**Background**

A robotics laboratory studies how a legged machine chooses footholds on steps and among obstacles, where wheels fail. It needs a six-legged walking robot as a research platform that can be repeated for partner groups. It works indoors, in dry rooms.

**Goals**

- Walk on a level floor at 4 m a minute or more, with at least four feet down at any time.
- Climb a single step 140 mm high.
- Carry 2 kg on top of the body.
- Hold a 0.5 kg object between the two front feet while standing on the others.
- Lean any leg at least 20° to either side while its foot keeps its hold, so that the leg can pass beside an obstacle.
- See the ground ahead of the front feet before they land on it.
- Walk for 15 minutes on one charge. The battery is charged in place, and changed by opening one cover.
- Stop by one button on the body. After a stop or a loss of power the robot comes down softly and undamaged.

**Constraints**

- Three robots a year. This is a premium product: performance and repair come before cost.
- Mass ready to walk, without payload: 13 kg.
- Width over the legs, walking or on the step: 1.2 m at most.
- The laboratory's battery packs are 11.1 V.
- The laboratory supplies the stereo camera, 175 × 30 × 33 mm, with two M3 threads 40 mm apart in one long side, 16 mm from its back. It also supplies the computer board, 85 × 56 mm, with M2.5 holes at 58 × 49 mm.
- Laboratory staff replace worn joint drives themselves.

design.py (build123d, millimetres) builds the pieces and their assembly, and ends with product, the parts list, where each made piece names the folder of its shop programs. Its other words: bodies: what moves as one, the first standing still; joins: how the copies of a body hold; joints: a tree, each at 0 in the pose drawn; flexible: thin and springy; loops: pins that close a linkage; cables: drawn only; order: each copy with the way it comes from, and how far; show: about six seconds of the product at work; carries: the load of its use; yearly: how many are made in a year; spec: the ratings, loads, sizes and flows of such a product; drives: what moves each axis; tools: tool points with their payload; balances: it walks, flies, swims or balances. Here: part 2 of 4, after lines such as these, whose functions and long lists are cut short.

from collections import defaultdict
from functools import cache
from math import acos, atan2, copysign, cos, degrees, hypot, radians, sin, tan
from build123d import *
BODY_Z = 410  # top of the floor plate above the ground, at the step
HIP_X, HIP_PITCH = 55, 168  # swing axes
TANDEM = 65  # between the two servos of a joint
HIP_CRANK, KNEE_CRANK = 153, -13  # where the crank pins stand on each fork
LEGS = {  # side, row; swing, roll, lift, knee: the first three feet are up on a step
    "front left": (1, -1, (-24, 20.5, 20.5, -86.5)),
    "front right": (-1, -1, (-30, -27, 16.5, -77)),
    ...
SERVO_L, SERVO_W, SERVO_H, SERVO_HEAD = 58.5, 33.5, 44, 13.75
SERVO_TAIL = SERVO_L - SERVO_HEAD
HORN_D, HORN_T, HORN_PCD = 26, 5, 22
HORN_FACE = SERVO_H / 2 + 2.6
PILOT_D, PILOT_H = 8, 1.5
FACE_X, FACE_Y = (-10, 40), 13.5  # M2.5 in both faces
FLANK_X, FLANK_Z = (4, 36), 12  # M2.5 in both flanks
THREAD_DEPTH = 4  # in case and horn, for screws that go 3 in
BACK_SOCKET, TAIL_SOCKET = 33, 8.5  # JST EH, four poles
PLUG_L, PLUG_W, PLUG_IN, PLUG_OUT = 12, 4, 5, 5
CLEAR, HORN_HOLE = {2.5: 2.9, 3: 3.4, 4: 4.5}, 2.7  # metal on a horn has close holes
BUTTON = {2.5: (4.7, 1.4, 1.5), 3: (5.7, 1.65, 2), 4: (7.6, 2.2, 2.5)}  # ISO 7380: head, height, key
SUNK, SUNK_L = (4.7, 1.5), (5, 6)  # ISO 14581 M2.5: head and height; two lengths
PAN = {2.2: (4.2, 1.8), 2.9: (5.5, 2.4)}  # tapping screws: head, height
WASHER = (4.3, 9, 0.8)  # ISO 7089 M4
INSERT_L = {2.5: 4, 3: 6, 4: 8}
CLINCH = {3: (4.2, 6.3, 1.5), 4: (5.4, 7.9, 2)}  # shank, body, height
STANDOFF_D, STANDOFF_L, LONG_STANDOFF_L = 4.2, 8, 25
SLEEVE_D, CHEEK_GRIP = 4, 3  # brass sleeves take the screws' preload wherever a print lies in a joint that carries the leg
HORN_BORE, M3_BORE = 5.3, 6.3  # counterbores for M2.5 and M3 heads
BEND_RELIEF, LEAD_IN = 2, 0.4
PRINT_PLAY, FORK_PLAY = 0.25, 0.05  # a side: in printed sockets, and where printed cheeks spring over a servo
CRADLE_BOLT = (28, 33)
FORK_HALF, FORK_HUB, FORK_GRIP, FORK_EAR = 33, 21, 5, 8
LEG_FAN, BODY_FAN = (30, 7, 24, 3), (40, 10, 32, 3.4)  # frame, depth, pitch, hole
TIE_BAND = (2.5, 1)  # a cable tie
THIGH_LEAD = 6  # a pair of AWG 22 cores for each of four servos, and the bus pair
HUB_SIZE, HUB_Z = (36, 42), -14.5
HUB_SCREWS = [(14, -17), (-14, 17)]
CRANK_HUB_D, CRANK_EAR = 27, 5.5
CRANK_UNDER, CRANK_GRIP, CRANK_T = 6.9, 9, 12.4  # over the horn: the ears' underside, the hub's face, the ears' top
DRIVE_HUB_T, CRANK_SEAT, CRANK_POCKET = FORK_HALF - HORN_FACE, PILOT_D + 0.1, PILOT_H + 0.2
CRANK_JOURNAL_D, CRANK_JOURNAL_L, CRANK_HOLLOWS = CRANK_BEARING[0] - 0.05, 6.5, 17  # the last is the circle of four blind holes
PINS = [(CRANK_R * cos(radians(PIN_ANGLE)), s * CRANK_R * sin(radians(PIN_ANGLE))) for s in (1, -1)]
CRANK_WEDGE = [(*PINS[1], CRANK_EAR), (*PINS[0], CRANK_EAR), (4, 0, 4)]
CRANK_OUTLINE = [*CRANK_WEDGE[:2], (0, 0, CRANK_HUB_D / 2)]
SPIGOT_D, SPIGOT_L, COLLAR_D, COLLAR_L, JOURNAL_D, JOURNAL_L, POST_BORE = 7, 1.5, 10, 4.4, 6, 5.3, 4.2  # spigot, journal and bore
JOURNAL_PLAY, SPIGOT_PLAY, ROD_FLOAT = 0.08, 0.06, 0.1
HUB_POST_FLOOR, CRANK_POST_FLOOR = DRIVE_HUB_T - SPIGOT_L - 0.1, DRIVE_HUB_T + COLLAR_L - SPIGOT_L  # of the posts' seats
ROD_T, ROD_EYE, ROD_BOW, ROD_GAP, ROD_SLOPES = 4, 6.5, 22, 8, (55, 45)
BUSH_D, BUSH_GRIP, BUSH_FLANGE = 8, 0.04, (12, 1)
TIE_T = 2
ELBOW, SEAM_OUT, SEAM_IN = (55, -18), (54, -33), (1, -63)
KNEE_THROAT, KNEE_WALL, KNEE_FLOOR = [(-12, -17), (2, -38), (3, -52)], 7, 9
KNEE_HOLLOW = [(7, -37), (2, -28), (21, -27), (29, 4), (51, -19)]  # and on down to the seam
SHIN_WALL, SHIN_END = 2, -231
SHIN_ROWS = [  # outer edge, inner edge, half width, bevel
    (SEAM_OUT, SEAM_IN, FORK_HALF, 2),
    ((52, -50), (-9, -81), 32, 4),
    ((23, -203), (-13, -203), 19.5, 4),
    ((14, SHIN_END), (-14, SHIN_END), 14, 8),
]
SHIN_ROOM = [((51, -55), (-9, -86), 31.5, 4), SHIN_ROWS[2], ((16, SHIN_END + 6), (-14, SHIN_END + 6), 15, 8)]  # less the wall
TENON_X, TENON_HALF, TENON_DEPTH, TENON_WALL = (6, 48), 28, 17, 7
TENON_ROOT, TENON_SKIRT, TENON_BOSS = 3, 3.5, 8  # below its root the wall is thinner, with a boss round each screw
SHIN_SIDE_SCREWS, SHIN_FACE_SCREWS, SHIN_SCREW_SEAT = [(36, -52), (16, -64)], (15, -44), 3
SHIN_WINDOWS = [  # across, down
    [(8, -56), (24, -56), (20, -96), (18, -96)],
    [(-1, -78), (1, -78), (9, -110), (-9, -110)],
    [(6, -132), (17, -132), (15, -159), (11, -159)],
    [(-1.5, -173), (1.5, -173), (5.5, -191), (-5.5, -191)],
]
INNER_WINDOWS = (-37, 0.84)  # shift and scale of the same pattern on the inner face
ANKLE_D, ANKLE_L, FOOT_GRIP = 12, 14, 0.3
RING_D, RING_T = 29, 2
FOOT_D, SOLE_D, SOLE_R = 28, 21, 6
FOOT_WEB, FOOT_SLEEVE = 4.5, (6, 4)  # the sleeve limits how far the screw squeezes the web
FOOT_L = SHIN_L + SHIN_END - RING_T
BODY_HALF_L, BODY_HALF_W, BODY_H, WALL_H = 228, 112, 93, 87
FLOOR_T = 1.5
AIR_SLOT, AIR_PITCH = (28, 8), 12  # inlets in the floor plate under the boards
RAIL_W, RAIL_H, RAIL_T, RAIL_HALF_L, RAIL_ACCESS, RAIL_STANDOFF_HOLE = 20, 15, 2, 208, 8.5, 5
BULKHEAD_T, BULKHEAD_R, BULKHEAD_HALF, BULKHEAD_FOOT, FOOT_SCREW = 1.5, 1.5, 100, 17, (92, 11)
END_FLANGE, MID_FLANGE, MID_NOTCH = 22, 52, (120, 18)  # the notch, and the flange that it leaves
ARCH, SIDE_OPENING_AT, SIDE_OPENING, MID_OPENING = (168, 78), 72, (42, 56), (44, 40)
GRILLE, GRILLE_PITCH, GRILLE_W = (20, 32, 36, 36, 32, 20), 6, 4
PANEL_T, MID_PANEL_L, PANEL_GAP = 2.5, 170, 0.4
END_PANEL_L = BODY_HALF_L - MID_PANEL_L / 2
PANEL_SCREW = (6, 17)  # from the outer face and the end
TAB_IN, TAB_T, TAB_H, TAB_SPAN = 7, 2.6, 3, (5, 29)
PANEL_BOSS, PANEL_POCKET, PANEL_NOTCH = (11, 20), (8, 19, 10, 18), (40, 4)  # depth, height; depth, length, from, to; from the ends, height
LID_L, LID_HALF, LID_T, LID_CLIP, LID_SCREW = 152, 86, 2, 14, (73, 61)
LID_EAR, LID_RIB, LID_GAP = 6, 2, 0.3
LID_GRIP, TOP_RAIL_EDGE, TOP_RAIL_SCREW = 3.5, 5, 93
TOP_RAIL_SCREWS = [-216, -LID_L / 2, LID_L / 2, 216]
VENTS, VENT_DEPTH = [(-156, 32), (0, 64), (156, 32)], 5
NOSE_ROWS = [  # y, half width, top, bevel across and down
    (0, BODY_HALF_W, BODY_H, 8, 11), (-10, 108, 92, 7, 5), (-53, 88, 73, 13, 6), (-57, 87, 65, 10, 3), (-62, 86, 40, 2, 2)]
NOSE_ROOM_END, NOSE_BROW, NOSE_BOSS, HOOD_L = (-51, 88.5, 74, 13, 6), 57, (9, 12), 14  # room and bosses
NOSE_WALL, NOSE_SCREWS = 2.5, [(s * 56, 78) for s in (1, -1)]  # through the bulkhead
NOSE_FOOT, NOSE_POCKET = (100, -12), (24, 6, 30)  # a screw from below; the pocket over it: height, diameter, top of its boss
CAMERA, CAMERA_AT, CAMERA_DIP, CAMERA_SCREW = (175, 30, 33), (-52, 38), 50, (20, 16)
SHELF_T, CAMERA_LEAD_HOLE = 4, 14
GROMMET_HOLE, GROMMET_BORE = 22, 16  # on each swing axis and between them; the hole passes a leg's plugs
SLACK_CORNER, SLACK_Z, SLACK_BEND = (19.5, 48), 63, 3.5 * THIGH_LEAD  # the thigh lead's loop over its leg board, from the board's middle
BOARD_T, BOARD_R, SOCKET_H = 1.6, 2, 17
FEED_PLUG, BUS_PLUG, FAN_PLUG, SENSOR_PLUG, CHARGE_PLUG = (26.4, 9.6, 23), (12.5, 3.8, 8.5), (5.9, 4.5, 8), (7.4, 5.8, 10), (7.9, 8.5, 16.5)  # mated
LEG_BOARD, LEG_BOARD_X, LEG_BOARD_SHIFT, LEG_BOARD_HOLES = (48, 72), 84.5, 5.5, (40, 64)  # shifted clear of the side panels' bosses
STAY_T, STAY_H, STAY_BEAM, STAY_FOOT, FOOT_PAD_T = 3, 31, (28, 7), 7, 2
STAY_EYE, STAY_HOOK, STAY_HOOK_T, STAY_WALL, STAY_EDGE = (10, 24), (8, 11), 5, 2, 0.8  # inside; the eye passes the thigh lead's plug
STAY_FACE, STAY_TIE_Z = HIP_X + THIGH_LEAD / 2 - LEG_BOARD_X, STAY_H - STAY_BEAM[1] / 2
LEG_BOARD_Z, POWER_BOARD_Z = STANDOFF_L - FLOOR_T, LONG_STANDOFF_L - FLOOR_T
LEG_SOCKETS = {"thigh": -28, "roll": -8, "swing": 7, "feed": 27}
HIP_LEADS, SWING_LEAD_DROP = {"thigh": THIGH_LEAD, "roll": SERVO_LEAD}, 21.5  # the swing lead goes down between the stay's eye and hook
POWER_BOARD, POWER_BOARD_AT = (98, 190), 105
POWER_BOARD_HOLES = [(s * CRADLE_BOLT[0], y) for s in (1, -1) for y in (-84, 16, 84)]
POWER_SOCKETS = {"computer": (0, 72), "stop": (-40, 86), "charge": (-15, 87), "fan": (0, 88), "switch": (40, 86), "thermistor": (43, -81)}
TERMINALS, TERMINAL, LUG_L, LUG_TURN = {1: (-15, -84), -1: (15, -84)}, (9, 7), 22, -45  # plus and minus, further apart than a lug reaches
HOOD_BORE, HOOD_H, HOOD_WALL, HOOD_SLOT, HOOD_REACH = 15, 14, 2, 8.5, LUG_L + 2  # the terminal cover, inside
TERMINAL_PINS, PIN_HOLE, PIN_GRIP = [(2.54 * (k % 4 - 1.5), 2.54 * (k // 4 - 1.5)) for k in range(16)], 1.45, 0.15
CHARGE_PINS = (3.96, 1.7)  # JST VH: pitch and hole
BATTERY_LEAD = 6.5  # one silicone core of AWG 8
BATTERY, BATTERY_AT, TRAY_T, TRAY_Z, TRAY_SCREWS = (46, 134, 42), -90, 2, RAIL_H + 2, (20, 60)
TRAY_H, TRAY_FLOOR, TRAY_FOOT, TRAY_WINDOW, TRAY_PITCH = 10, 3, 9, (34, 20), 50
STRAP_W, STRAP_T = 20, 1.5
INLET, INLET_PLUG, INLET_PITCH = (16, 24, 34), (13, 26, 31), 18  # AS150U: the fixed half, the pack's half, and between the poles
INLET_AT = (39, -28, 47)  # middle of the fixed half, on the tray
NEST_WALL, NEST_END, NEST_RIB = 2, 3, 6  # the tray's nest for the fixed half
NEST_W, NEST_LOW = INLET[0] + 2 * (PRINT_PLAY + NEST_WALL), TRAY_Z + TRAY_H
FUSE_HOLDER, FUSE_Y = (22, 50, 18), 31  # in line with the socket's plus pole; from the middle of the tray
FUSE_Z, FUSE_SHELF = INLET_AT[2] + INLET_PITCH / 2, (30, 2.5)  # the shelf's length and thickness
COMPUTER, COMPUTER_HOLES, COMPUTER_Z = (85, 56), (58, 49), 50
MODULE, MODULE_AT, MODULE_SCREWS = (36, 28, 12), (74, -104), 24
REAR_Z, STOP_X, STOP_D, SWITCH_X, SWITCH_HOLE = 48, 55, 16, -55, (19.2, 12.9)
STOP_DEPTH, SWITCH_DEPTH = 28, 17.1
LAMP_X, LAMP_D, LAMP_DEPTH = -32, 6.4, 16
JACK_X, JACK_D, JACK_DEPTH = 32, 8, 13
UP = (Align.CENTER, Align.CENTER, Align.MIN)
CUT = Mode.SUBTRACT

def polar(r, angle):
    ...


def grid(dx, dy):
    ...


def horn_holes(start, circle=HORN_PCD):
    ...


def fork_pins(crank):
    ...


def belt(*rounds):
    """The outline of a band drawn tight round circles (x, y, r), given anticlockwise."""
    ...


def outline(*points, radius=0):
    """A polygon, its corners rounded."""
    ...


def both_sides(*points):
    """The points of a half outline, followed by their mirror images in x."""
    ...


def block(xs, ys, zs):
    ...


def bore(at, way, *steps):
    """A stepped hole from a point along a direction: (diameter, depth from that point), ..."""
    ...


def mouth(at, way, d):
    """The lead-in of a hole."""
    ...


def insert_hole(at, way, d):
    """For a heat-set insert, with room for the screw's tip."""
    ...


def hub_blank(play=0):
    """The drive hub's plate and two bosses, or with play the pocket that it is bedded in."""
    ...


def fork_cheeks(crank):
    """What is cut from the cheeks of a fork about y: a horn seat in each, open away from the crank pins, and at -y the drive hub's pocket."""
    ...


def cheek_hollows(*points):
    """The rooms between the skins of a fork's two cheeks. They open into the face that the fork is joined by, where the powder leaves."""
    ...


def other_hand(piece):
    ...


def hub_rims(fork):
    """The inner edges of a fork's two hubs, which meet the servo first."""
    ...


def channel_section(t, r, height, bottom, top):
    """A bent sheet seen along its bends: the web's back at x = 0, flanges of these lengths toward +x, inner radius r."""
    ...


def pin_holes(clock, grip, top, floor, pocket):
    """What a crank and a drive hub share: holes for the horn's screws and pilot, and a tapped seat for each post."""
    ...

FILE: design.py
@cache
def make_crank():
    """Turned by the second servo's horn, and carried by a bearing on its own journal. The screws' holes open into the journal as slots."""
    with BuildPart() as crank:
        Cylinder(CRANK_JOURNAL_D / 2, CRANK_JOURNAL_L, align=UP)
        chamfer(crank.faces().sort_by(Axis.Z)[0].edges(), LEAD_IN)
        with PolarLocations(HORN_PCD / 2, 4):
            Box(HORN_HOLE, HORN_HOLE, CRANK_JOURNAL_L, align=(Align.MIN, Align.CENTER, Align.MIN), mode=CUT)
        with Locations((0, 0, CRANK_JOURNAL_L)):
            Cylinder(CRANK_HUB_D / 2, CRANK_UNDER - CRANK_JOURNAL_L, align=UP)
        with BuildSketch(Plane.XY.offset(CRANK_UNDER)):
            add(belt(*CRANK_OUTLINE))
        extrude(amount=CRANK_GRIP - CRANK_UNDER)
        with BuildSketch(Plane.XY.offset(CRANK_GRIP)):
            add(belt(*CRANK_WEDGE))
            with Locations(horn_holes(0)[0]):
                Circle(HORN_BORE / 2, mode=CUT)
        extrude(amount=CRANK_T - CRANK_GRIP)
        add([*pin_holes(0, CRANK_GRIP, CRANK_T, CRANK_POST_FLOOR, CRANK_JOURNAL_L), mouth((0, 0, 0), (0, 0, 1), CRANK_SEAT)], mode=CUT)
        with Locations(*horn_holes(45, CRANK_HOLLOWS)):
            Cylinder(HORN_BORE / 2, CRANK_JOURNAL_L, align=UP, mode=CUT)
    return crank.part


@cache
def make_drive_hub():
    """Bedded in a fork or yoke, so that the horn's screws and the crank posts are held in metal"""
    with BuildPart() as hub:
        add(hub_blank())
        add(pin_holes(45, FORK_GRIP, DRIVE_HUB_T, HUB_POST_FLOOR, CRANK_POCKET), mode=CUT)
        Hole(SPIGOT_D / 2)
        add(block((-CRANK_HUB_D, 0), (-CRANK_SEAT / 2, CRANK_SEAT / 2), (0, CRANK_POCKET)), mode=CUT)
    return hub.part


POST_PROFILE = [  # radius, height over the cheek
    (SPIGOT_D / 2 - 0.4, -SPIGOT_L), ((SPIGOT_D - SPIGOT_PLAY) / 2, 0.4 - SPIGOT_L), ((SPIGOT_D - SPIGOT_PLAY) / 2, 0),
    (COLLAR_D / 2, 0), (COLLAR_D / 2, COLLAR_L), ((JOURNAL_D - JOURNAL_PLAY) / 2, COLLAR_L),
    ((JOURNAL_D - JOURNAL_PLAY) / 2, COLLAR_L + JOURNAL_L - 0.3), ((JOURNAL_D - JOURNAL_PLAY) / 2 - 0.3, COLLAR_L + JOURNAL_L),
]
SHORT_POST_PROFILE = [
    (SPIGOT_D / 2 - 0.2, COLLAR_L - SPIGOT_L), ((SPIGOT_D - SPIGOT_PLAY) / 2, COLLAR_L - SPIGOT_L + 0.2), ((SPIGOT_D - SPIGOT_PLAY) / 2, COLLAR_L),
    *POST_PROFILE[-3:],
]


def post(profile):
    with BuildPart() as pin:
        with BuildSketch(Plane.XZ):
            add(outline((POST_BORE / 2, profile[0][1]), *profile, (POST_BORE / 2, profile[-1][1])))
        revolve(axis=Axis.Z)
    return pin.part


@cache
def make_crank_post():
    """The pin on a fork that a rod's bush runs on, clamped by a screw through it at 1.5 N m."""
    return post(POST_PROFILE)


@cache
def make_short_post():
    """The same pin on a crank, with no collar: its spigot stands on the floor of its seat."""
    return post(SHORT_POST_PROFILE)


@cache
def make_coupling_rod():
    """Bowed, so that it clears its twin's eye through half a turn of the crank."""
    outer, inner = polar(ROD_EYE, 90 + ROD_SLOPES[0]), polar(ROD_EYE, ROD_SLOPES[1] - 90)
    shoulder = (outer[0] + (ROD_BOW - outer[1]) / tan(radians(ROD_SLOPES[0])), ROD_BOW)
    throat = (inner[0] + (ROD_GAP - inner[1]) / tan(radians(ROD_SLOPES[1])), ROD_GAP)
    half = [(x - TANDEM / 2, y) for x, y in (throat, inner, (0, 0), outer, shoulder)]
    with BuildPart() as rod:
        with BuildSketch() as bow:
            add(outline(*both_sides(*half)))
            fillet([v for v in bow.vertices() if v.Y > ROD_EYE], 4)
            with GridLocations(TANDEM, 0, 2, 1):
                Circle(ROD_EYE)
                Circle(BUSH_D / 2, mode=CUT)
        extrude(amount=ROD_T)
        add([mouth((s * TANDEM / 2, 0, ROD_T), (0, 0, -1), BUSH_D) for s in (1, -1)], mode=CUT)
    return rod.part


@cache
def make_post_tie():
    """Joins the outer ends of two posts and keeps the rods on."""
    with BuildPart() as tie:
        with BuildSketch():
            add(belt(*[(x, y, ROD_EYE - 0.5) for x, y in PINS]))
            with Locations(*PINS):
                Circle(POST_BORE / 2, mode=CUT)
        extrude(amount=TIE_T)
    return tie.part


# ================================================================ shin, about the knee
def seam(x, below=0):
    """The point at x on the seam between knee fork and shin."""
    return x, SEAM_IN[1] + (x - SEAM_IN[0]) * (SEAM_OUT[1] - SEAM_IN[1]) / (SEAM_OUT[0] - SEAM_IN[0]) - below


def shin_tenon(play, top, depth):
    """The knee fork's tenon, or with play the shin's socket."""
    x0, x1 = TENON_X[0] - play, TENON_X[1] + play
    with BuildPart() as tenon:
        with BuildSketch(Plane.XZ):
            add(outline(seam(x0, top), seam(x1, top), seam(x1, depth), seam(x0, depth)))
        extrude(amount=TENON_HALF + play, both=True)
        chamfer(tenon.edges().filter_by(Axis.Z), 2)
        if not play:
            chamfer(tenon.faces().sort_by(Axis((0, 0, 0), (-0.5, 0, 0.87)))[0].edges(), 0.8)
    return tenon.part


def shin_section(outer, inner, half, bevel, inset=0):
    way = Vector(outer[0] - inner[0], 0, outer[1] - inner[1])
    length, half, bevel = way.length / 2 - inset, half - inset, max(bevel - inset / 2, 1)
    plane = Plane(Vector(inner[0], 0, inner[1]) + way / 2, x_dir=way, z_dir=way.cross(Vector(0, 1, 0)))
    return plane * outline(*both_sides((length - bevel, -half), (length, bevel - half), (length, half - bevel), (length - bevel, half)))


SHIN_SCREWS = [((x, s * (TENON_HALF + SHIN_SCREW_SEAT), z), (0, s, 0)) for x, z in SHIN_SIDE_SCREWS for s in (1, -1)]
SHIN_SCREWS += [((TENON_X[1] + SHIN_SCREW_SEAT, s * SHIN_FACE_SCREWS[0], SHIN_FACE_SCREWS[1]), (1, 0, 0)) for s in (1, -1)]


@cache
def make_left_knee_fork():
    """Straddles the knee servo and plugs into the shin."""
    upper, lower = fork_pins(KNEE_CRANK)
    with BuildPart() as skirt_room:
        with BuildSketch(Plane.XZ):
            x0, x1 = TENON_X[0] + TENON_SKIRT, TENON_X[1] - TENON_SKIRT
            add(outline(seam(x0, TENON_ROOT), seam(x1, TENON_ROOT), seam(x1, TENON_DEPTH), seam(x0, TENON_DEPTH)))
        extrude(amount=TENON_HALF - TENON_SKIRT, both=True)
        add([bore(at, -Vector(way), (TENON_BOSS, SHIN_SCREW_SEAT + TENON_WALL)) for at, way in SHIN_SCREWS], mode=CUT)
    with BuildPart() as fork:
        with BuildSketch(Plane.XZ):
            add(belt((0, 0, FORK_HUB), (*lower, 6), (*ELBOW, 0), (*upper, FORK_EAR)))
            add(outline(*KNEE_THROAT, SEAM_IN, SEAM_OUT, ELBOW))
        extrude(amount=FORK_HALF, both=True)
        chamfer([e for e in fork.edges() if abs(e.center().Y) > FORK_HALF - 0.01 and e.center().X > SEAM_OUT[0]], 2)
        with BuildSketch(Plane.XZ):
            near, far = -2 * FORK_HUB, ELBOW[0] - KNEE_WALL
            add(outline(seam(near, -KNEE_FLOOR), seam(far, -KNEE_FLOOR), (far, 2 * FORK_HUB), (near, 2 * FORK_HUB)))
        extrude(amount=HORN_FACE + FORK_PLAY, both=True, mode=CUT)
        chamfer(hub_rims(fork), 2 * LEAD_IN)
        add(shin_tenon(0, -1, TENON_DEPTH))
        add(block((TENON_X[0] + TENON_WALL, TENON_X[1] - TENON_WALL), (TENON_WALL - TENON_HALF, TENON_HALF - TENON_WALL), (-90, -20)), mode=CUT)
        add(skirt_room.part, mode=CUT)
        add(fork_cheeks(KNEE_CRANK), mode=CUT)
        add(cheek_hollows(seam(KNEE_HOLLOW[0][0]), *KNEE_HOLLOW, seam(KNEE_HOLLOW[-1][0])), mode=CUT)
        add([bore(at, -Vector(way), (2.3, 11)) for at, way in SHIN_SCREWS], mode=CUT)
    return fork.part


@cache
def make_right_knee_fork():
    return other_hand(make_left_knee_fork())


@cache
def make_shin():
    """A tapered, bevelled box with six windows in its outer and inner faces."""
    shift, shrink = INNER_WINDOWS
    windows = [[(s * y, z) for y, z in window] for window in SHIN_WINDOWS for s in (1, -1) if s > 0 or window[0][0] > 0]
    with BuildPart() as shin:
        loft([shin_section(*row) for row in SHIN_ROWS], ruled=True)
        loft([shin_section(*row, SHIN_WALL) for row in SHIN_ROOM], ruled=True, mode=CUT)
        add(shin_tenon(PRINT_PLAY, -1, TENON_DEPTH + 7), mode=CUT)
        for window in windows:
            outer, inner = outline(*window, radius=0.6), outline(*[(y, shift + shrink * z) for y, z in window], radius=0.6)
            extrude(Plane.YZ.offset(FOOT_D / 2) * outer, amount=50, mode=CUT)
            extrude(Plane.YZ * inner, amount=-20, mode=CUT)
        add(bore((0, 0, SHIN_END), (0, 0, -1), (ANKLE_D, RING_T + ANKLE_L)))
        chamfer(shin.faces().sort_by(Axis.Z)[0].edges(), 0.8)
        add(insert_hole((0, 0, SHIN_END - RING_T - ANKLE_L), (0, 0, 1), 4), mode=CUT)
        for at, way in SHIN_SCREWS:
            add([bore(at, way, (PAN[2.9][0] + 0.5, 6)), bore(at, -Vector(way), (3.2, SHIN_SCREW_SEAT))], mode=CUT)
    return shin.part


@cache
def make_foot_ring():
    """Spreads the foot's load over the shin's end."""
    with BuildPart() as ring:
        Cylinder(RING_D / 2, RING_T, align=UP)
        Hole(ANKLE_D / 2 + 0.15)
    return ring.part


@cache
def make_foot():
    """A tapered rubber cap, sole at z = 0."""
    with BuildPart() as foot:
        Cone(SOLE_D / 2, FOOT_D / 2, FOOT_L, align=UP)
        fillet(foot.faces().sort_by(Axis.Z)[0].edges(), SOLE_R)
        add(bore((0, 0, FOOT_L), (0, 0, -1), (ANKLE_D - FOOT_GRIP, ANKLE_L)), mode=CUT)
        add(bore((0, 0, 0), (0, 0, 1), (WASHER[1] + 0.4, FOOT_L - ANKLE_L - FOOT_WEB), (FOOT_SLEEVE[0], FOOT_L)), mode=CUT)
    return foot.part


# ================================================================ body
ROWS = [k * HIP_PITCH for k in (-1, 0, 1)]
CRADLE_BOLTS = [(x, y + row) for row in ROWS for x, y in grid(2 * CRADLE_BOLT[0], 2 * CRADLE_BOLT[1])]
GROMMETS = [(k * HIP_X, row) for row in ROWS for k in (-1, 0, 1)]
LEG_BOARDS = {name: (side * LEG_BOARD_X, row * HIP_PITCH - copysign(LEG_BOARD_SHIFT, row)) for name, (side, row, _) in LEGS.items()}
PANELS = [(-BODY_HALF_L + END_PANEL_L / 2, END_PANEL_L), (0, MID_PANEL_L), (BODY_HALF_L - END_PANEL_L / 2, END_PANEL_L)]
PANEL_SCREWS = [(x, middle + y) for middle, length in PANELS for x, y in grid(2 * (BODY_HALF_W - PANEL_SCREW[0]), length - 2 * PANEL_SCREW[1])]
MID_BACK = LID_L / 2 - MID_FLANGE / 2  # where a middle bulkhead's web stands
BULKHEADS = [("Front bulkhead", Pos(0, -BODY_HALF_L)), ("Middle bulkhead", Pos(0, -MID_BACK) * Rot(0, 0, 180)),
             ("Middle bulkhead", Pos(0, MID_BACK)), ("Rear panel", Pos(0, BODY_HALF_L) * Rot(0, 0, 180))]
FOOT_NUTS = [(s * FOOT_SCREW[0], FOOT_SCREW[1]) for s in (1, -1)]
LID_NUT = LID_L / 2 - LID_SCREW[1]
END_NUTS = [(s * x, y) for s in (1, -1) for x, y in ((LID_SCREW[0], LID_NUT), (TOP_RAIL_SCREW, BODY_HALF_L - TOP_RAIL_SCREWS[-1]))]
MID_NUTS = [(s * x, MID_FLANGE / 2 + y) for s in (1, -1) for x, y in ((LID_SCREW[0], LID_NUT), (LID_SCREW[0], -LID_NUT), (TOP_RAIL_SCREW, 0))]
BULKHEAD_SCREWS = [tuple((at * Pos(p)).position)[:2] for _, at in BULKHEADS for p in FOOT_NUTS]
TRAY_HOLES = [(x, BATTERY_AT + y) for x, y in grid(*TRAY_SCREWS)]
MODULE_HOLES = [(s * MODULE_AT[0] + k * MODULE_SCREWS / 2, MODULE_AT[1]) for s in (1, -1) for k in (1, -1)]
POWER_STANDOFFS = [(x, POWER_BOARD_AT + y) for x, y in POWER_BOARD_HOLES]
NOSE_FEET = [(s * NOSE_FOOT[0], NOSE_FOOT[1]) for s in (1, -1)]
NOSE_HOLES = [(x, y - BODY_HALF_L) for x, y in NOSE_FEET]
RAIL_BOLTS, RAIL_STANDOFFS = (sorted({y for _, y in places}) for places in (CRADLE_BOLTS, POWER_STANDOFFS))
CAMERA_FRAME = Pos(0, *CAMERA_AT) * Rot(90 + CAMERA_DIP, 0, 0)  # in the nose: the camera's back, z along its view, y up

@cache
def make_floor_plate():
    """Carries everything; its front end closes the nose."""
    with BuildPart() as floor:
        with BuildSketch():
            chin = NOSE_ROWS[2]
            add(outline(*both_sides((chin[1], chin[0] - BODY_HALF_L), (BODY_HALF_W, -BODY_HALF_L), (BODY_HALF_W, BODY_HALF_L)), radius=2))
            for d, holes in ((CLEAR[4], CRADLE_BOLTS), (GROMMET_HOLE, GROMMETS), (STANDOFF_D, POWER_STANDOFFS),
                             (CLEAR[3], PANEL_SCREWS + BULKHEAD_SCREWS + TRAY_HOLES + MODULE_HOLES + NOSE_HOLES)):
                with Locations(*holes):
                    Circle(d / 2, mode=CUT)
            with Locations(*LEG_BOARDS.values()):
                with GridLocations(*LEG_BOARD_HOLES, 2, 2):
                    Circle(STANDOFF_D / 2, mode=CUT)
                with GridLocations(0, AIR_PITCH, 1, 4):
                    SlotOverall(*AIR_SLOT, mode=CUT)
            with Locations((0, HIP_PITCH / 2)):
                with GridLocations(0, AIR_PITCH, 1, 7):
                    SlotOverall(*AIR_SLOT, mode=CUT)
        extrude(amount=-FLOOR_T)
    return floor.part


@cache
def make_rail():
    """A rectangular tube, laid flat, that ties the three hip pairs together against twist. Its screws bear on the lower wall"""
    with BuildPart() as tube:
        with BuildSketch(Plane.XZ):
            with Locations((0, RAIL_H / 2)):
                Rectangle(RAIL_W, RAIL_H)
                Rectangle(RAIL_W - 2 * RAIL_T, RAIL_H - 2 * RAIL_T, mode=CUT)
        extrude(amount=RAIL_HALF_L, both=True)
        add([bore((0, y, RAIL_H), (0, 0, -1), (RAIL_ACCESS, RAIL_T), (CLEAR[4], RAIL_H)) for y in RAIL_BOLTS], mode=CUT)
        with Locations(*[(0, y) for y in RAIL_STANDOFFS]):
            Hole(RAIL_STANDOFF_HOLE / 2)
    return tube.part


def bulkhead(flange, nuts, openings, ears=True):
    """A channel across the body, the web's back at y = 0. Its ears reach the side panels."""
    with BuildPart() as frame:
        with BuildSketch(Plane.YZ):
            add(channel_section(BULKHEAD_T, BULKHEAD_R, WALL_H, BULKHEAD_FOOT, flange))
        extrude(amount=BULKHEAD_HALF, both=True)
        if ears:
            with BuildSketch(Plane.XZ):
                with Locations((0, WALL_H / 2)):
                    RectangleRounded(2 * (BODY_HALF_W - PANEL_T) - 0.6, WALL_H - 2 * (BULKHEAD_T + BULKHEAD_R + BEND_RELIEF), 2)
            extrude(amount=-BULKHEAD_T)
        extrude(Plane.XZ * openings, amount=-BULKHEAD_FOOT, mode=CUT)
        with Locations(*[(x, y, 0) for x, y in FOOT_NUTS], *[(x, y, WALL_H) for x, y in nuts]):
            Cylinder(CLINCH[3][0] / 2, 2 * BULKHEAD_T, mode=CUT)
    return frame.part


@cache
def make_middle_bulkhead():
    """An arch over rails, battery and leads. Its top flange is notched, so that the battery lifts out"""
    with BuildSketch() as arch:
        RectangleRounded(ARCH[0], 2 * ARCH[1], 12)
    with BuildPart() as frame:
        add(bulkhead(MID_FLANGE, MID_NUTS, arch.sketch, ears=False))
        with BuildSketch(Plane.XY.offset(WALL_H)):
            with Locations((0, MID_NOTCH[1] + MID_FLANGE / 2)):
                RectangleRounded(MID_NOTCH[0], MID_FLANGE, 6)
        extrude(amount=-BULKHEAD_T, mode=CUT)
    return frame.part


@cache
def make_front_bulkhead():
    """Carries the nose in front and the computer behind."""
    with BuildSketch() as openings:
        with Locations(*[(s * SIDE_OPENING_AT, WALL_H / 2) for s in (1, -1)]):
            RectangleRounded(*SIDE_OPENING, 6)
        with Locations((0, COMPUTER_Z)):
            RectangleRounded(*MID_OPENING, 6)
            with GridLocations(*COMPUTER_HOLES, 2, 2):
                Circle(STANDOFF_D / 2)
        with Locations(*NOSE_SCREWS):
            Circle(CLEAR[3] / 2)
    return bulkhead(END_FLANGE, END_NUTS, openings.sketch)


@cache
def make_rear_panel():
    """Carries the stop button, the main switch, its lamp, the charge jack and the fan behind a grille"""
    with BuildSketch() as openings:
        with Locations((0, REAR_Z)):
            for k, length in enumerate(GRILLE):
                with Locations((0, GRILLE_PITCH * (k - (len(GRILLE) - 1) / 2))):
                    SlotOverall(length, GRILLE_W)
            with GridLocations(BODY_FAN[2], BODY_FAN[2], 2, 2):
                Circle(CLEAR[3] / 2)
        with Locations((STOP_X, REAR_Z)):
            Circle(STOP_D / 2 + 0.1)
        with Locations((SWITCH_X, REAR_Z)):
            Rectangle(*SWITCH_HOLE)
        with Locations((LAMP_X, REAR_Z)):
            Circle(LAMP_D / 2)
        with Locations((JACK_X, REAR_Z)):
            Circle(JACK_D / 2 + 0.1)
    return bulkhead(END_FLANGE, END_NUTS, openings.sketch)


def side_panel(length):
    """Outer face at x = 0. Tabs hold it in the top rail, and a screw from below at each end."""
    end, (near, far) = (length - PANEL_GAP) / 2, TAB_SPAN
    screw, (deep, long, *pocket) = length / 2 - PANEL_SCREW[1], PANEL_POCKET
    with BuildPart() as panel:
        add(block((-PANEL_T, 0), (-end, end), (0, WALL_H)))
        add(block((-PANEL_T, 0), (far - end, end - far), (WALL_H - TAB_H, WALL_H)), mode=CUT)
        add(block((-PANEL_T, 0), (PANEL_NOTCH[0] - end, end - PANEL_NOTCH[0]), (0, PANEL_NOTCH[1])), mode=CUT)
        for s in (1, -1):
            span = (s * (length / 2 - near), s * (length / 2 - far))
            add(block((-TAB_IN - TAB_T / 2, -PANEL_T), span, (WALL_H - TAB_H, WALL_H)))
            add(block((-TAB_IN - TAB_T / 2, -TAB_IN + TAB_T / 2), span, (WALL_H, WALL_H + TAB_H)))
            add(block((-PANEL_BOSS[0], -PANEL_T), span, (0, PANEL_BOSS[1])))
            add(block((-deep, 0), (s * screw - long / 2, s * screw + long / 2), pocket), mode=CUT)
            add(insert_hole((-PANEL_SCREW[0], s * screw, 0), (0, 0, 1), 3), mode=CUT)
        chamfer([e for face in panel.faces().group_by(Axis.Z)[-1] for e in face.edges()], 0.5)
    return panel.part


@cache
def make_middle_panel():
    return side_panel(MID_PANEL_L)


@cache
def make_end_panel():
    return side_panel(END_PANEL_L)


TOP_RAIL_T = BODY_H - WALL_H
TAB_SLOTS = [(s * y, length) for s in (1, -1)
             for y, length in ((MID_PANEL_L / 2, 2 * TAB_SPAN[1] + 4), (BODY_HALF_L - sum(TAB_SPAN) / 2, TAB_SPAN[1] - TAB_SPAN[0] + 4))]
TAB_SLOT_W = TAB_T + 0.6


def top_rail_plan():
    """Its inner edge follows the lids' clipped corners, and is notched for air."""
    edge = []
    for middle, (vent, length) in zip((-LID_L, 0, LID_L), VENTS):
        ear = [(LID_HALF - LID_CLIP, LID_L / 2 - LID_EAR), (LID_HALF, LID_L / 2 - LID_EAR - LID_CLIP)]
        notch = [(LID_HALF, length / 2), (LID_HALF + VENT_DEPTH, length / 2)]
        edge += [(x, middle - y) for x, y in ear] + [(x, vent - y) for x, y in notch]
        edge += [(x, vent + y) for x, y in reversed(notch)] + [(x, middle + y) for x, y in reversed(ear)]
    ends = [(LID_HALF - LID_CLIP, BODY_HALF_L), (BODY_HALF_W, BODY_HALF_L)]
    with BuildSketch() as plan:
        add(outline(*edge, *ends, *((x, -y) for x, y in reversed(ends))))
        fillet([v for v in plan.vertices() if v.X < BODY_HALF_W - 1], 2)
    return plan.sketch


@cache
def make_top_rail():
    """The body's rounded upper edge, with slots for the side panels' tabs."""
    with BuildPart() as top:
        extrude(top_rail_plan(), amount=TOP_RAIL_T)
        fillet(top.edges().group_by(Axis.X)[-1].sort_by(Axis.Z)[-1], TOP_RAIL_EDGE)
        with BuildSketch():
            for y, length in TAB_SLOTS:
                with Locations((BODY_HALF_W - TAB_IN, y)):
                    SlotOverall(length, TAB_SLOT_W, rotation=90)
        extrude(amount=TOP_RAIL_T, mode=CUT)
        with Locations(*[(TOP_RAIL_SCREW, y, TOP_RAIL_T) for y in TOP_RAIL_SCREWS]):
            CounterBoreHole(CLEAR[3] / 2, M3_BORE / 2, TOP_RAIL_T - LID_GRIP)
    return top.part


@cache
def make_lid():
    """A ribbed panel with clipped corners."""
    x, y = LID_HALF - LID_GAP, (LID_L - LID_GAP) / 2
    corner = [(x - LID_CLIP, y), (x - LID_CLIP, y - LID_EAR), (x, y - LID_EAR - LID_CLIP)]
    plan = outline(*both_sides(*corner, *((a, -b) for a, b in reversed(corner))))
    with BuildPart() as lid:
        extrude(plan, amount=TOP_RAIL_T)
        with BuildSketch():
            add(plan)
            offset(amount=-LID_RIB, kind=Kind.INTERSECTION)
            with GridLocations(LID_HALF / 2, 0, 3, 1):
                Rectangle(LID_RIB, LID_L, mode=CUT)
            with GridLocations(0, LID_L / 4, 1, 3):
                Rectangle(2 * LID_HALF, LID_RIB, mode=CUT)
            with GridLocations(2 * LID_SCREW[0], 2 * LID_SCREW[1], 2, 2):
                Circle(6.5, mode=CUT)
        extrude(amount=TOP_RAIL_T - LID_T, mode=CUT)
        with Locations(*[(a, b, TOP_RAIL_T) for a, b in grid(2 * LID_SCREW[0], 2 * LID_SCREW[1])]):
            CounterBoreHole(CLEAR[3] / 2, M3_BORE / 2, TOP_RAIL_T - LID_GRIP)
    return lid.part


def nose_section(y, half, top, across, down, inset=0):
    half, top = half - inset, top - inset * 1.2
    return Plane.XZ.offset(-y) * outline(*both_sides((half, -inset), (half, top - down), (half - across, top)))


def camera_notch(wall):
    """The corner that the camera lies in, grown by a wall."""
    return CAMERA_FRAME * block((-150, 150), (-CAMERA[1] / 2 - wall, 60), (-wall, 80))


@cache
def make_nose():
    """A faceted shell, open behind and below, with a hood and a shelf for the stereo camera. It goes on after the front legs are wired."""
    hood, boss = Plane(CAMERA_FRAME), NOSE_BOSS[1] / 2
    with BuildPart() as room:
        loft([nose_section(*row, NOSE_WALL) for row in (*NOSE_ROWS[:2], NOSE_ROOM_END)], ruled=True)
        add(camera_notch(SHELF_T), mode=CUT)
        add([block((x - boss, x + boss), (-NOSE_BOSS[0], 0), (z - boss, BODY_H)) for x, z in NOSE_SCREWS], mode=CUT)
        add([block((x - copysign(boss, x), 2 * x), (y - boss, y + boss), (-NOSE_WALL, NOSE_POCKET[2])) for x, y in NOSE_FEET], mode=CUT)
    with BuildPart() as nose:
        loft([nose_section(*row) for row in NOSE_ROWS], ruled=True)
        with BuildSketch(Plane.YZ):
            corner = lambda y, z: tuple((CAMERA_FRAME * Pos(0, y, z)).position)[1:]
            shelf = [corner(-CAMERA[1] / 2, z) for z in (0, CAMERA[2] - 3)]
            add(outline((NOSE_ROWS[3][0], NOSE_BROW), *shelf, (NOSE_ROWS[2][0] - 1, 0), (-BODY_HALF_W, 0), (-BODY_HALF_W, NOSE_BROW)))
        extrude(amount=BODY_HALF_W, both=True, mode=CUT)
        with BuildSketch(hood):
            SlotOverall(CAMERA[0] + 1, CAMERA[1])
        extrude(amount=-HOOD_L)
        add(room.part, mode=CUT)
        add(CAMERA_FRAME * bore((0, 0, 0), (0, 0, -1), (CAMERA_LEAD_HOLE, HOOD_L + 2)), mode=CUT)
        add([CAMERA_FRAME * bore((s * CAMERA_SCREW[0], -CAMERA[1] / 2, CAMERA_SCREW[1]), (0, -1, 0), (CLEAR[3], SHELF_T)) for s in (1, -1)], mode=CUT)
        add([insert_hole((x, 0, z), (0, -1, 0), 3) for x, z in NOSE_SCREWS], mode=CUT)
        add([insert_hole((x, y, 0), (0, 0, 1), 3) for x, y in NOSE_FEET], mode=CUT)
        add([bore((x, y, NOSE_POCKET[0]), (x, 0, 0), (NOSE_POCKET[1], NOSE_BOSS[1])) for x, y in NOSE_FEET], mode=CUT)
    return nose.part


@cache
def make_battery_tray():
    """Stands on four feet between the rails; the strap passes under it.
    A nest at its side holds the battery's socket under the front lid, and a shelf behind that the main fuse"""
    (w, length, _), (nest_x, nest_y, nest_z) = BATTERY, INLET_AT
    nest_l, sill = INLET[1] + 2 * (PRINT_PLAY + NEST_END), nest_z - INLET[2] / 2
    with BuildPart() as tray:
        with Locations((0, 0, TRAY_Z)):
            Box(w + 2 * TRAY_T + 1, length + 2 * TRAY_T + 1, TRAY_H, align=UP)
            with GridLocations(0, TRAY_PITCH, 1, 3):
                Box(*TRAY_WINDOW, TRAY_H, align=UP, mode=CUT)
        with Locations((0, 0, TRAY_Z + TRAY_FLOOR)):
            Box(w + 1, length + 1, TRAY_H, align=UP, mode=CUT)
        for s in (1, -1):
            with BuildSketch(Plane.XZ.offset(-nest_y - s * (nest_l - NEST_RIB) / 2)):
                add(outline((w / 2 + 1, TRAY_Z), (nest_x, TRAY_Z), (nest_x + NEST_W / 2, NEST_LOW), (w / 2 + 1, NEST_LOW)))
            extrude(amount=NEST_RIB / 2, both=True)
        with Locations((nest_x, nest_y, NEST_LOW)):
            Box(NEST_W, nest_l, nest_z - NEST_LOW, align=UP)
        with Locations((nest_x, nest_y, sill)):
            Box(INLET[0] + 2 * PRINT_PLAY, INLET[1] + 2 * PRINT_PLAY, INLET[2], align=UP, mode=CUT)
            Box(INLET_PLUG[0] + 2 * PRINT_PLAY, nest_l, INLET[2], align=UP, mode=CUT)
        side, shelf, (shelf_l, t) = w / 2 + 0.5, FUSE_Z - FUSE_HOLDER[2] / 2, FUSE_SHELF
        with BuildSketch(Plane.XZ.offset(-FUSE_Y)):
            edge = nest_x + FUSE_HOLDER[0] / 2
            add(outline((side, TRAY_Z), (side + t, TRAY_Z), (side + t, shelf - t), (edge, shelf - t), (edge, shelf), (side, shelf)))
        extrude(amount=shelf_l / 2, both=True)
        with Locations((nest_x - FUSE_HOLDER[0] / 2, FUSE_Y, shelf)):
            Box(2 * TIE_BAND[1], TIE_BAND[0] + 1, 4 * t, align=(Align.MAX, Align.CENTER, Align.CENTER), mode=CUT)
        with GridLocations(*TRAY_SCREWS, 2, 2):
            Cylinder(TRAY_FOOT / 2, TRAY_Z, align=UP)
        add([insert_hole((x, y, 0), (0, 0, 1), 3) for x, y in grid(*TRAY_SCREWS)], mode=CUT)
    return tray.part


COVER_HOLES = [(x, y) for x, y in POWER_BOARD_HOLES if y == TERMINALS[1][1]]


@cache
def make_terminal_cover():
    """A hood over each battery terminal, on the power board's two front screws. Each hood's tunnel keeps its lug from turning"""
    lugs = [Pos(at) * Rot(0, 0, LUG_TURN) for at in TERMINALS.values()]
    with BuildPart() as cover:
        with BuildSketch():
            add(belt(*[(x, y, STAY_FOOT / 2 + 0.5) for x, y in COVER_HOLES]))
            with Locations(*COVER_HOLES):
                Circle(CLEAR[3] / 2, mode=CUT)
        extrude(amount=FOOT_PAD_T)
        for wall, mode in ((HOOD_WALL, Mode.ADD), (0, CUT)):
            with BuildSketch():
                with Locations(*lugs):
                    Circle(HOOD_BORE / 2 + wall)
                    Rectangle(HOOD_REACH, HOOD_SLOT + 2 * wall, align=(Align.MIN, Align.CENTER))
            extrude(amount=HOOD_H + wall, mode=mode)
    return cover.part


@cache
def make_lead_stay():
    """An arch on a left leg board's two inner screws. The thigh and roll leads are tied to its bar, just over their plugs.
    From their slack loop they run loose through its hook, and through its eye on the swing axis"""
    (screw_x, screw_y), (beam, deep) = (size / 2 for size in LEG_BOARD_HOLES), STAY_BEAM
    near, far = screw_y - STAY_FOOT / 2, screw_y + STAY_FOOT / 2
    inner, bar, level = STAY_FACE - THIGH_LEAD, -THIGH_LEAD / 2, (STAY_H - deep, STAY_H)
    first, last = (LEG_SOCKETS[name] for name in HIP_LEADS)
    wide, high = STAY_HOOK
    hook_z = SLACK_Z - (high - wide) / 2 - LEG_BOARD_Z - BOARD_T
    with BuildPart() as hook:
        with BuildSketch(Plane.XZ.offset(SLACK_BEND - SLACK_CORNER[1] + STAY_HOOK_T / 2)):
            back = inner + wide + STAY_WALL
            add(outline((STAY_FACE, FOOT_PAD_T), (STAY_FACE + STAY_T, FOOT_PAD_T), (back, level[0]), (back, hook_z), (STAY_FACE, hook_z)))
            with Locations((inner + wide / 2, hook_z)):
                SlotOverall(high + 2 * STAY_WALL, wide + 2 * STAY_WALL, rotation=90)
                SlotOverall(high, wide, rotation=90, mode=CUT)
        extrude(amount=-STAY_HOOK_T)
        fillet([e for face in hook.faces().filter_by(Axis.Y) for e in face.inner_wires().edges()], STAY_EDGE)
        add(block((inner - wide, STAY_FACE), (0, far), (0, hook_z - high / 3)), mode=CUT)
    with BuildPart() as eye:
        with BuildSketch(Plane.XY.offset(STAY_H)):
            with Locations((inner + STAY_EYE[0] / 2, 0)):
                RectangleRounded(*(size + 2 * STAY_WALL for size in STAY_EYE), THIGH_LEAD / 2 + STAY_WALL)
                RectangleRounded(*STAY_EYE, THIGH_LEAD / 2, mode=CUT)
        extrude(amount=-deep)
        fillet([e for face in eye.faces().filter_by(Axis.Z) for e in face.inner_wires().edges()], STAY_EDGE)
    with BuildPart() as stay:
        with BuildSketch(Plane.YZ.offset(STAY_FACE)):
            add(outline(*both_sides((beam / 2 - 2, STAY_H - deep), (near - STAY_T, 0), (far - STAY_WALL, 0), (beam / 2, STAY_H))))
        extrude(amount=STAY_T)
        for s in (1, -1):
            add(block((STAY_FACE, STAY_FOOT / 2 - screw_x), (s * near, s * far), (0, FOOT_PAD_T)))
        with Locations(*[(-screw_x, s * screw_y) for s in (1, -1)]):
            Hole(CLEAR[3] / 2)
        add(block((bar - STAY_T, bar), (first - THIGH_LEAD - 1, last + THIGH_LEAD), level))
        with BuildSketch(Plane.XY.offset(STAY_H)):
            add(belt((STAY_FACE + STAY_T, STAY_WALL / 2 - beam / 2, STAY_T / 2), (bar - STAY_T, (first + last) / 2, STAY_T / 2)))
        extrude(amount=-deep)
        with BuildSketch(Plane.XY.offset(STAY_H)):
            with Locations((inner + STAY_EYE[0] / 2, 0)):
                RectangleRounded(*(size + STAY_WALL for size in STAY_EYE), (THIGH_LEAD + STAY_WALL) / 2)
        extrude(amount=-2 * deep, mode=CUT)
        for name, d in HIP_LEADS.items():
            with Locations((bar - STAY_T / 2, LEG_SOCKETS[name], STAY_TIE_Z)):
                with GridLocations(0, d + 2 * TIE_BAND[1], 1, 2):
                    Box(STAY_T, 2 * TIE_BAND[1], TIE_BAND[0] + 1, mode=CUT)
        add([eye.part, hook.part])
    return stay.part


@cache
def make_right_lead_stay():
    return other_hand(make_lead_stay())


def board(size, holes, d):
    with BuildPart() as bare:
        with BuildSketch():
            RectangleRounded(*size, BOARD_R)
            with Locations(*holes):
                Circle(d / 2, mode=CUT)
        extrude(amount=BOARD_T)
    return bare.part


@cache
def make_power_board():
    with BuildPart() as bare:
        add(board(POWER_BOARD, POWER_BOARD_HOLES, 3.2))
        with Locations(*TERMINALS.values()):
            with Locations(*TERMINAL_PINS):
                Hole(PIN_HOLE / 2)
        with Locations(POWER_SOCKETS["charge"]):
            with GridLocations(CHARGE_PINS[0], 0, 2, 1):
                Hole(CHARGE_PINS[1] / 2)
    return bare.part


@cache
def make_leg_board():
    return board(LEG_BOARD, grid(*LEG_BOARD_HOLES), 3.2)


@cache
def make_hub_board():
    return board(HUB_SIZE, HUB_SCREWS, 2.2)


# ================================================================ bought parts
def tapped(at, way, d, depth, male=False):
    pitch = {2.5: 0.45, 3: 0.5, 16: 1}[d]
    return {"male": male, "d": d, "pitch": pitch, "from": list(at), "to": list(Vector(at) + Vector(way) * depth)}


def tapped_holes(threads):
    return [bore(t["from"], Vector(t["to"]) - Vector(t["from"]), (t["d"], (Vector(t["to"]) - Vector(t["from"])).length)) for t in threads]


CASE_THREADS = [tapped((x, y * FACE_Y, s * SERVO_H / 2), (0, 0, -s), 2.5, THREAD_DEPTH) for x in FACE_X for y in (1, -1) for s in (1, -1)]
CASE_THREADS += [tapped((x, s * SERVO_W / 2, z * FLANK_Z), (0, -s, 0), 2.5, THREAD_DEPTH) for x in FLANK_X for z in (1, -1) for s in (1, -1)]
HORN_THREADS = {s: [tapped((x, y, s * HORN_FACE), (0, 0, -s), 2.5, THREAD_DEPTH) for x, y in horn_holes(0) + horn_holes(45)] for s in (1, -1)}
CAMERA_THREADS = [tapped((s * CAMERA_SCREW[0], -CAMERA[1] / 2, CAMERA_SCREW[1]), (0, 1, 0), 3, 6) for s in (1, -1)]
MODULE_THREADS = [tapped((s * MODULE_SCREWS / 2, 0, 0), (0, 0, 1), 3, 7) for s in (1, -1)]
SOCKETS = {"back": Location(Plane((BACK_SOCKET, 0, -SERVO_H / 2), x_dir=(0, 1, 0), z_dir=(0, 0, -1))),
           **{s: Location(Plane((SERVO_TAIL, s * TAIL_SOCKET, 0), x_dir=(0, 0, 1), z_dir=(1, 0, 0))) for s in (1, -1)}}


@cache
def make_servo_case():
    """Output along z, tail toward +x."""
    with BuildPart() as case:
        with BuildSketch():
            with Locations((SERVO_L / 2 - SERVO_HEAD, 0)):
                RectangleRounded(SERVO_L, SERVO_W, 2)
        extrude(amount=SERVO_H / 2, both=True)
        Hole(5.05)
        with Locations((0, 0, HORN_FACE), (0, 0, -HORN_FACE)):
            Cylinder(HORN_D / 2 + 0.2, 2 * HORN_T + 0.4, mode=CUT)
        add(tapped_holes(CASE_THREADS), mode=CUT)
        with Locations(*SOCKETS.values()):
            Box(PLUG_L, PLUG_W, 2 * PLUG_IN, mode=CUT)
    return case.part


def servo_output(faces):
    with BuildPart() as output:
        Cylinder(5, 2 * (HORN_FACE - HORN_T))
        for s in faces:
            add(bore((0, 0, s * (HORN_FACE - HORN_T)), (0, 0, s), (HORN_D, HORN_T), (PILOT_D, HORN_T + PILOT_H)))
            add(tapped_holes(HORN_THREADS[s]), mode=CUT)
    return output.part


@cache
def make_servo_output():
    """Horn, shaft and idler."""
    return servo_output((1, -1))


@cache
def make_servo_horn():
    """Horn and shaft, on the servos that drive a crank and on those in the hips."""
    return servo_output((1,))


@cache
def bearing_ring(size, outer, flange=None):
    """A sealed ball bearing's inner ring, or its outer ring with balls and seals."""
    (bore_d, outside, width), race = size, size[0] + (size[1] - size[0]) / 3
    with BuildPart() as ring:
        Cylinder((outside if outer else race) / 2, width, align=UP)
        if flange:
            Cylinder(flange[0] / 2, flange[1], align=UP)
        Hole((race + 0.2 if outer else bore_d) / 2)
    return ring.part


@cache
def make_servo_plug():
    with BuildPart() as plug:
        add(block((-PLUG_L / 2, PLUG_L / 2), (-PLUG_W / 2, PLUG_W / 2), (-PLUG_IN, PLUG_OUT)))
        chamfer(plug.faces().sort_by(Axis.Z)[0].edges(), 0.4)
    return plug.part


@cache
def board_socket(poles):
    """A Micro-Fit header with its latched plug."""
    length = 1.5 * poles
    with BuildPart() as socket:
        Box(length + 3.6, 7.4, 10, align=UP)
        Box(length + 0.8, 6.8, SOCKET_H, align=UP)
        add(block((-1.5, 1.5), (-3, -5.4), (7, SOCKET_H - 1)))
    return socket.part


@cache
def small_socket(length, width, height):
    """A shrouded header with its polarised plug."""
    with BuildPart() as socket:
        Box(length, width, 0.7 * height, align=UP)
        Box(length - 1, width - 1, height, align=UP)
    return socket.part


@cache
def make_feed_socket():
    """A Mini-Fit header with its latched plug."""
    with BuildPart() as socket:
        Box(*FEED_PLUG, align=UP)
        add(block((-2, 2), (-FEED_PLUG[1] / 2, -FEED_PLUG[1] / 2 - 2.5), (9, FEED_PLUG[2] - 1)))
    return socket.part


@cache
def make_battery_socket():
    """An AS150U pair along y, the pack's half in front. Plus is above; the bevelled edge below keys the halves."""
    with BuildPart() as socket:
        Box(*INLET)
        chamfer(socket.edges().filter_by(Axis.Y).group_by(Axis.Z)[0], 3)
        with BuildSketch(Plane.XZ.offset(INLET[1] / 2)):
            RectangleRounded(INLET_PLUG[0], INLET_PLUG[2], 4)
        extrude(amount=INLET_PLUG[1])
    return socket.part


@cache
def make_main_fuse():
    """A bolted MIDI fuse in its shut holder, with a lead at each end."""
    with BuildPart() as holder:
        Box(*FUSE_HOLDER)
        chamfer(holder.edges().filter_by(Axis.Z), 4)
    return holder.part


@cache
def make_power_terminal():
    """A press-fit M5 bush with its screw and the lead's ring lug, which points toward the socket on the tray.
    The corners of its square pins cut into the holes' copper."""
    wide, high = TERMINAL
    with BuildPart() as terminal:
        Box(wide + 1, wide + 1, high, align=UP)
        with BuildSketch():
            with Locations(*TERMINAL_PINS):
                RegularPolygon((PIN_HOLE + PIN_GRIP) / 2, 4, rotation=45)
        extrude(amount=-3.5)
        add(bore((0, 0, high), (0, 0, 1), (wide + 2, 1.5), (wide - 0.5, 6.5)))
        add(block((0, LUG_L / 2 + 2), (-3.5, 3.5), (high, high + 1.5)).rotate(Axis.Z, LUG_TURN))
        add(bore((LUG_L / 2, 0, high + BATTERY_LEAD / 2), (1, 0, 0), (BATTERY_LEAD + 1, LUG_L / 2)).rotate(Axis.Z, LUG_TURN))
    return terminal.part


def fan(size, depth, pitch, hole):
    with BuildPart() as unit:
        with BuildSketch():
            RectangleRounded(size, size, 2)
            Circle(size / 2 - 1, mode=CUT)
            with GridLocations(pitch, pitch, 2, 2):
                Circle(hole / 2, mode=CUT)
        extrude(amount=depth)
        Cylinder(size / 4, depth - 0.5, align=UP)
        Box(size - 1, 2, 1, align=UP)
        with Locations((0, 0, depth / 2 + 0.3)):
            with PolarLocations(size / 3, 7):
                Box(size / 4, depth * 0.9, 0.6, rotation=(35, 0, 0))
    return unit.part


@cache
def make_leg_fan():
    return fan(*LEG_FAN)


@cache
def make_body_fan():
    return fan(*BODY_FAN)


@cache
def make_bush():
    with BuildPart() as bush:
        Cylinder((BUSH_D + BUSH_GRIP) / 2, ROD_T, align=UP)
        with Locations((0, 0, ROD_T)):
            Cylinder(BUSH_FLANGE[0] / 2, BUSH_FLANGE[1], align=UP)
        Hole(JOURNAL_D / 2)
    return bush.part


@cache
def make_camera():
    with BuildPart() as camera:
        with BuildSketch():
            SlotOverall(*CAMERA[:2])
        extrude(amount=CAMERA[2])
        chamfer(camera.faces().sort_by(Axis.Z)[-1].edges(), 1)
        with Locations(*[(s * 60, 0, CAMERA[2]) for s in (1, -1)]):
            CounterSinkHole(5, 9, 3, 130)
        add(tapped_holes(CAMERA_THREADS), mode=CUT)
        Box(9, 3.5, 10, mode=CUT)
    return camera.part


@cache
def make_battery():
    with BuildPart() as pack:
        Box(*BATTERY, align=UP)
        fillet(pack.edges().filter_by(Axis.Y), 3)
    return pack.part


@cache
def make_strap():
    low, high = TRAY_Z, TRAY_Z + TRAY_FLOOR + BATTERY[2]
    with BuildPart() as strap:
        with BuildSketch(Plane.XZ):
            with Locations((0, (low + high) / 2)):
                RectangleRounded(BATTERY[0] + 2 * TRAY_T + 1 + 2 * STRAP_T, high - low + 2 * STRAP_T, STRAP_T)
                Rectangle(BATTERY[0] + 2 * TRAY_T + 1, high - low, mode=CUT)
        extrude(amount=STRAP_W / 2, both=True)
    return strap.part


@cache
def make_computer():
    with BuildPart() as computer:
        add(board(COMPUTER, grid(*COMPUTER_HOLES), 2.7))
        add([block((-20, 20), (-17, 17), (BOARD_T, 5)), block((34, 42.5), (-20, 20), (BOARD_T, 15)), block((-42.5, -34), (-8, 8), (BOARD_T, 11))])
        with Locations((0, 0, 5)):
            with GridLocations(4.8, 0, 9, 1):
                Box(1.6, 34, 8, align=UP)
    return computer.part


@cache
def make_module():
    with BuildPart() as module:
        Box(*MODULE, align=UP)
        fillet(module.edges().filter_by(Axis.Z), 3)
        add(tapped_holes(MODULE_THREADS), mode=CUT)
    return module.part


@cache
def make_stop_button():
    with BuildPart() as button:
        add([bore((0, 0, 0), (0, 0, -1), (STOP_D, 14), (14, STOP_DEPTH)), bore((0, 0, 0), (0, 0, 1), (20, 4), (14, 12)),
             bore((0, 0, 12), (0, 0, 1), (30, 9))])
        fillet(button.faces().sort_by(Axis.Z)[-1].edges(), 5)
    return button.part


@cache
def make_stop_nut():
    with BuildPart() as nut:
        with BuildSketch():
            RegularPolygon(9.5, 6, major_radius=False)
            Circle(STOP_D / 2, mode=CUT)
        extrude(amount=4)
    return nut.part


@cache
def make_main_switch():
    with BuildPart() as switch:
        add([block((-10.5, 10.5), (-7.5, 7.5), (0, 2)), block((-9.5, 9.5), (-6.35, 6.35), (-11, 0)),
             block((-3.9, 3.9), (-2.4, 2.4), (-SWITCH_DEPTH, -11))])
        extrude(Plane.XZ * outline((-8.3, 2), (8.3, 2), (8.3, 5), (-8.3, 3)), amount=5, both=True)
    return switch.part

@cache
def make_lamp():
    with BuildPart() as lamp:
        add([bore((0, 0, 0), (0, 0, -1), (LAMP_D, LAMP_DEPTH)), bore((0, 0, 0), (0, 0, 1), (8, 1), (5, 3))])
        fillet(lamp.faces().sort_by(Axis.Z)[-1].edges(), 1.8)
    return lamp.part


@cache
def make_charge_jack():
    with BuildPart() as jack:
        add([bore((0, 0, 0), (0, 0, -1), (JACK_D, 8), (6.5, JACK_DEPTH)), bore((0, 0, 0), (0, 0, 1), (10, 2))])
        add(bore((0, 0, 2), (0, 0, -1), (5.6, 10)) - bore((0, 0, 1), (0, 0, -1), (2, 9)), mode=CUT)
    return jack.part


@cache
def make_jack_nut():
    with BuildPart() as nut:
        with BuildSketch():
            RegularPolygon(13 / 2, 6, major_radius=False, rotation=30)
            Circle(JACK_D / 2, mode=CUT)
        extrude(amount=4)
    return nut.part


@cache
def cable_tie(width, height, radius):
    """Drawn tight round a bundle of this width and height, its head at +x."""
    wide, thick = TIE_BAND
    with BuildPart() as tie:
        with BuildSketch():
            RectangleRounded(width + 2 * thick, height + 2 * thick, radius + thick)
            with Locations((width / 2 + 2, 0)):
                Rectangle(3, 4)
            RectangleRounded(width, height, radius, mode=CUT)
        extrude(amount=wide / 2, both=True)
    return tie.part


@cache
def make_grommet():
    """Slit, so that it closes round leads that already have their plugs."""
    with BuildPart() as grommet:
        Cylinder(GROMMET_HOLE / 2 + 2, FLOOR_T + 3)
        chamfer(grommet.edges().filter_by(GeomType.CIRCLE), 0.8)
        with BuildSketch():
            Circle(GROMMET_HOLE)
            Circle(GROMMET_HOLE / 2, mode=CUT)
        extrude(amount=FLOOR_T / 2, both=True, mode=CUT)
        Hole(GROMMET_BORE / 2)
        add(block((0, GROMMET_HOLE), (-0.1, 0.1), (-FLOOR_T - 3, FLOOR_T + 3)), mode=CUT)
    return grommet.part


@cache
def button_screw(d, length):
    head, height, key = BUTTON[d]
    with BuildPart() as screw:
        with BuildSketch(Plane.XZ):
            with BuildLine():
                Polyline((0.4 * d, height), (0, height), (0, -length), (0.38 * d, -length), (d / 2, 0.12 * d - length), (d / 2, 0), (head / 2, 0),
                         (head / 2, 0.15 * height))
                RadiusArc((head / 2, 0.15 * height), (0.4 * d, height), -0.6 * head)
            make_face()
        revolve(axis=Axis.Z)
        with BuildSketch(Plane.XY.offset(height)):
            RegularPolygon(key / 2, 6, major_radius=False)
        extrude(amount=-0.6 * height, mode=CUT)
    return screw.part


@cache
def sunk_screw(length):
    """Countersunk; its cone ends at z = 0."""
    head, height = SUNK
    cone = (head - 2.5) / 2
    rim = height - cone
    with BuildPart() as screw:
        with BuildSketch(Plane.XZ):
            add(outline((0, rim), (0, rim - length), (1, rim - length), (1.25, rim - length + 0.25), (1.25, -cone), (head / 2, 0), (head / 2, rim)))
        revolve(axis=Axis.Z)
        with BuildSketch(Plane.XY.offset(rim)):
            RegularPolygon(1.1, 6)
        extrude(amount=-0.9, mode=CUT)
    return screw.part


@cache
def tapping_screw(d, length):
    head, height = PAN[d]
    with BuildPart() as screw:
        with BuildSketch(Plane.XZ):
            add(outline((0, -length), (0.1 * d, -length), (d / 2, 0.8 * d - length), (d / 2, 0), (head / 2, 0), (head / 2, 0.55 * height),
                        (0.33 * head, height), (0, height)))
        revolve(axis=Axis.Z)
        with Locations((0, 0, height)):
            Box(0.5 * head, 0.6, height, mode=CUT)
            Box(0.6, 0.5 * head, height, mode=CUT)
    return screw.part


def sleeve(d, *steps):
    """A turned part with a bore or thread d: (outside, from z, to z), ..."""
    with BuildPart() as part:
        add([bore((0, 0, low), (0, 0, 1), (outside, high - low)) for outside, low, high in steps])
        Hole(d / 2)
    return part.part


@cache
def insert(d):
    return sleeve(d, (d + 1, -INSERT_L[d], 0))


@cache
def clinch_nut(d):
    shank, body, height = CLINCH[d]
    return sleeve(d, (shank, -0.9, 0), (body, 0, height))


@cache
def standoff(d, length=STANDOFF_L):
    return sleeve(d, (STANDOFF_D, 0, length))


@cache
def cheek_sleeve(length):
    return sleeve(HORN_HOLE, (SLEEVE_D, 0, length))


@cache
def make_washer():
    return sleeve(WASHER[0], (WASHER[1], 0, WASHER[2]))


@cache
def make_foot_sleeve():
    return sleeve(POST_BORE, (FOOT_SLEEVE[0], 0, FOOT_SLEEVE[1]))


@cache
def make_lock_nut():
    with BuildPart() as nut:
        with BuildSketch():
            RegularPolygon(5.5 / 2, 6, major_radius=False)
        extrude(amount=2.4)
        Cylinder(2.6, 4, align=UP)
        Hole(1.5)
    return nut.part


# ================================================================ where each copy goes, and in what order
BODY = Pos(0, 0, BODY_Z)
X, Y, Z, DOWN, ORIGIN = (1, 0, 0), (0, 1, 0), (0, 0, 1), (0, 0, -1), (0, 0, 0)
PLACES, BODIES = defaultdict(list), defaultdict(list, trunk=[])
JOINS, JOINTS, LOOPS, DRIVES, CABLES = [], [], [], [], []
POLES = {1: "#8e1b1b rubber", -1: "black rubber"}


def seat(frame, at, z, x=None):
    return frame * Location(Plane(at, x_dir=x, z_dir=z))
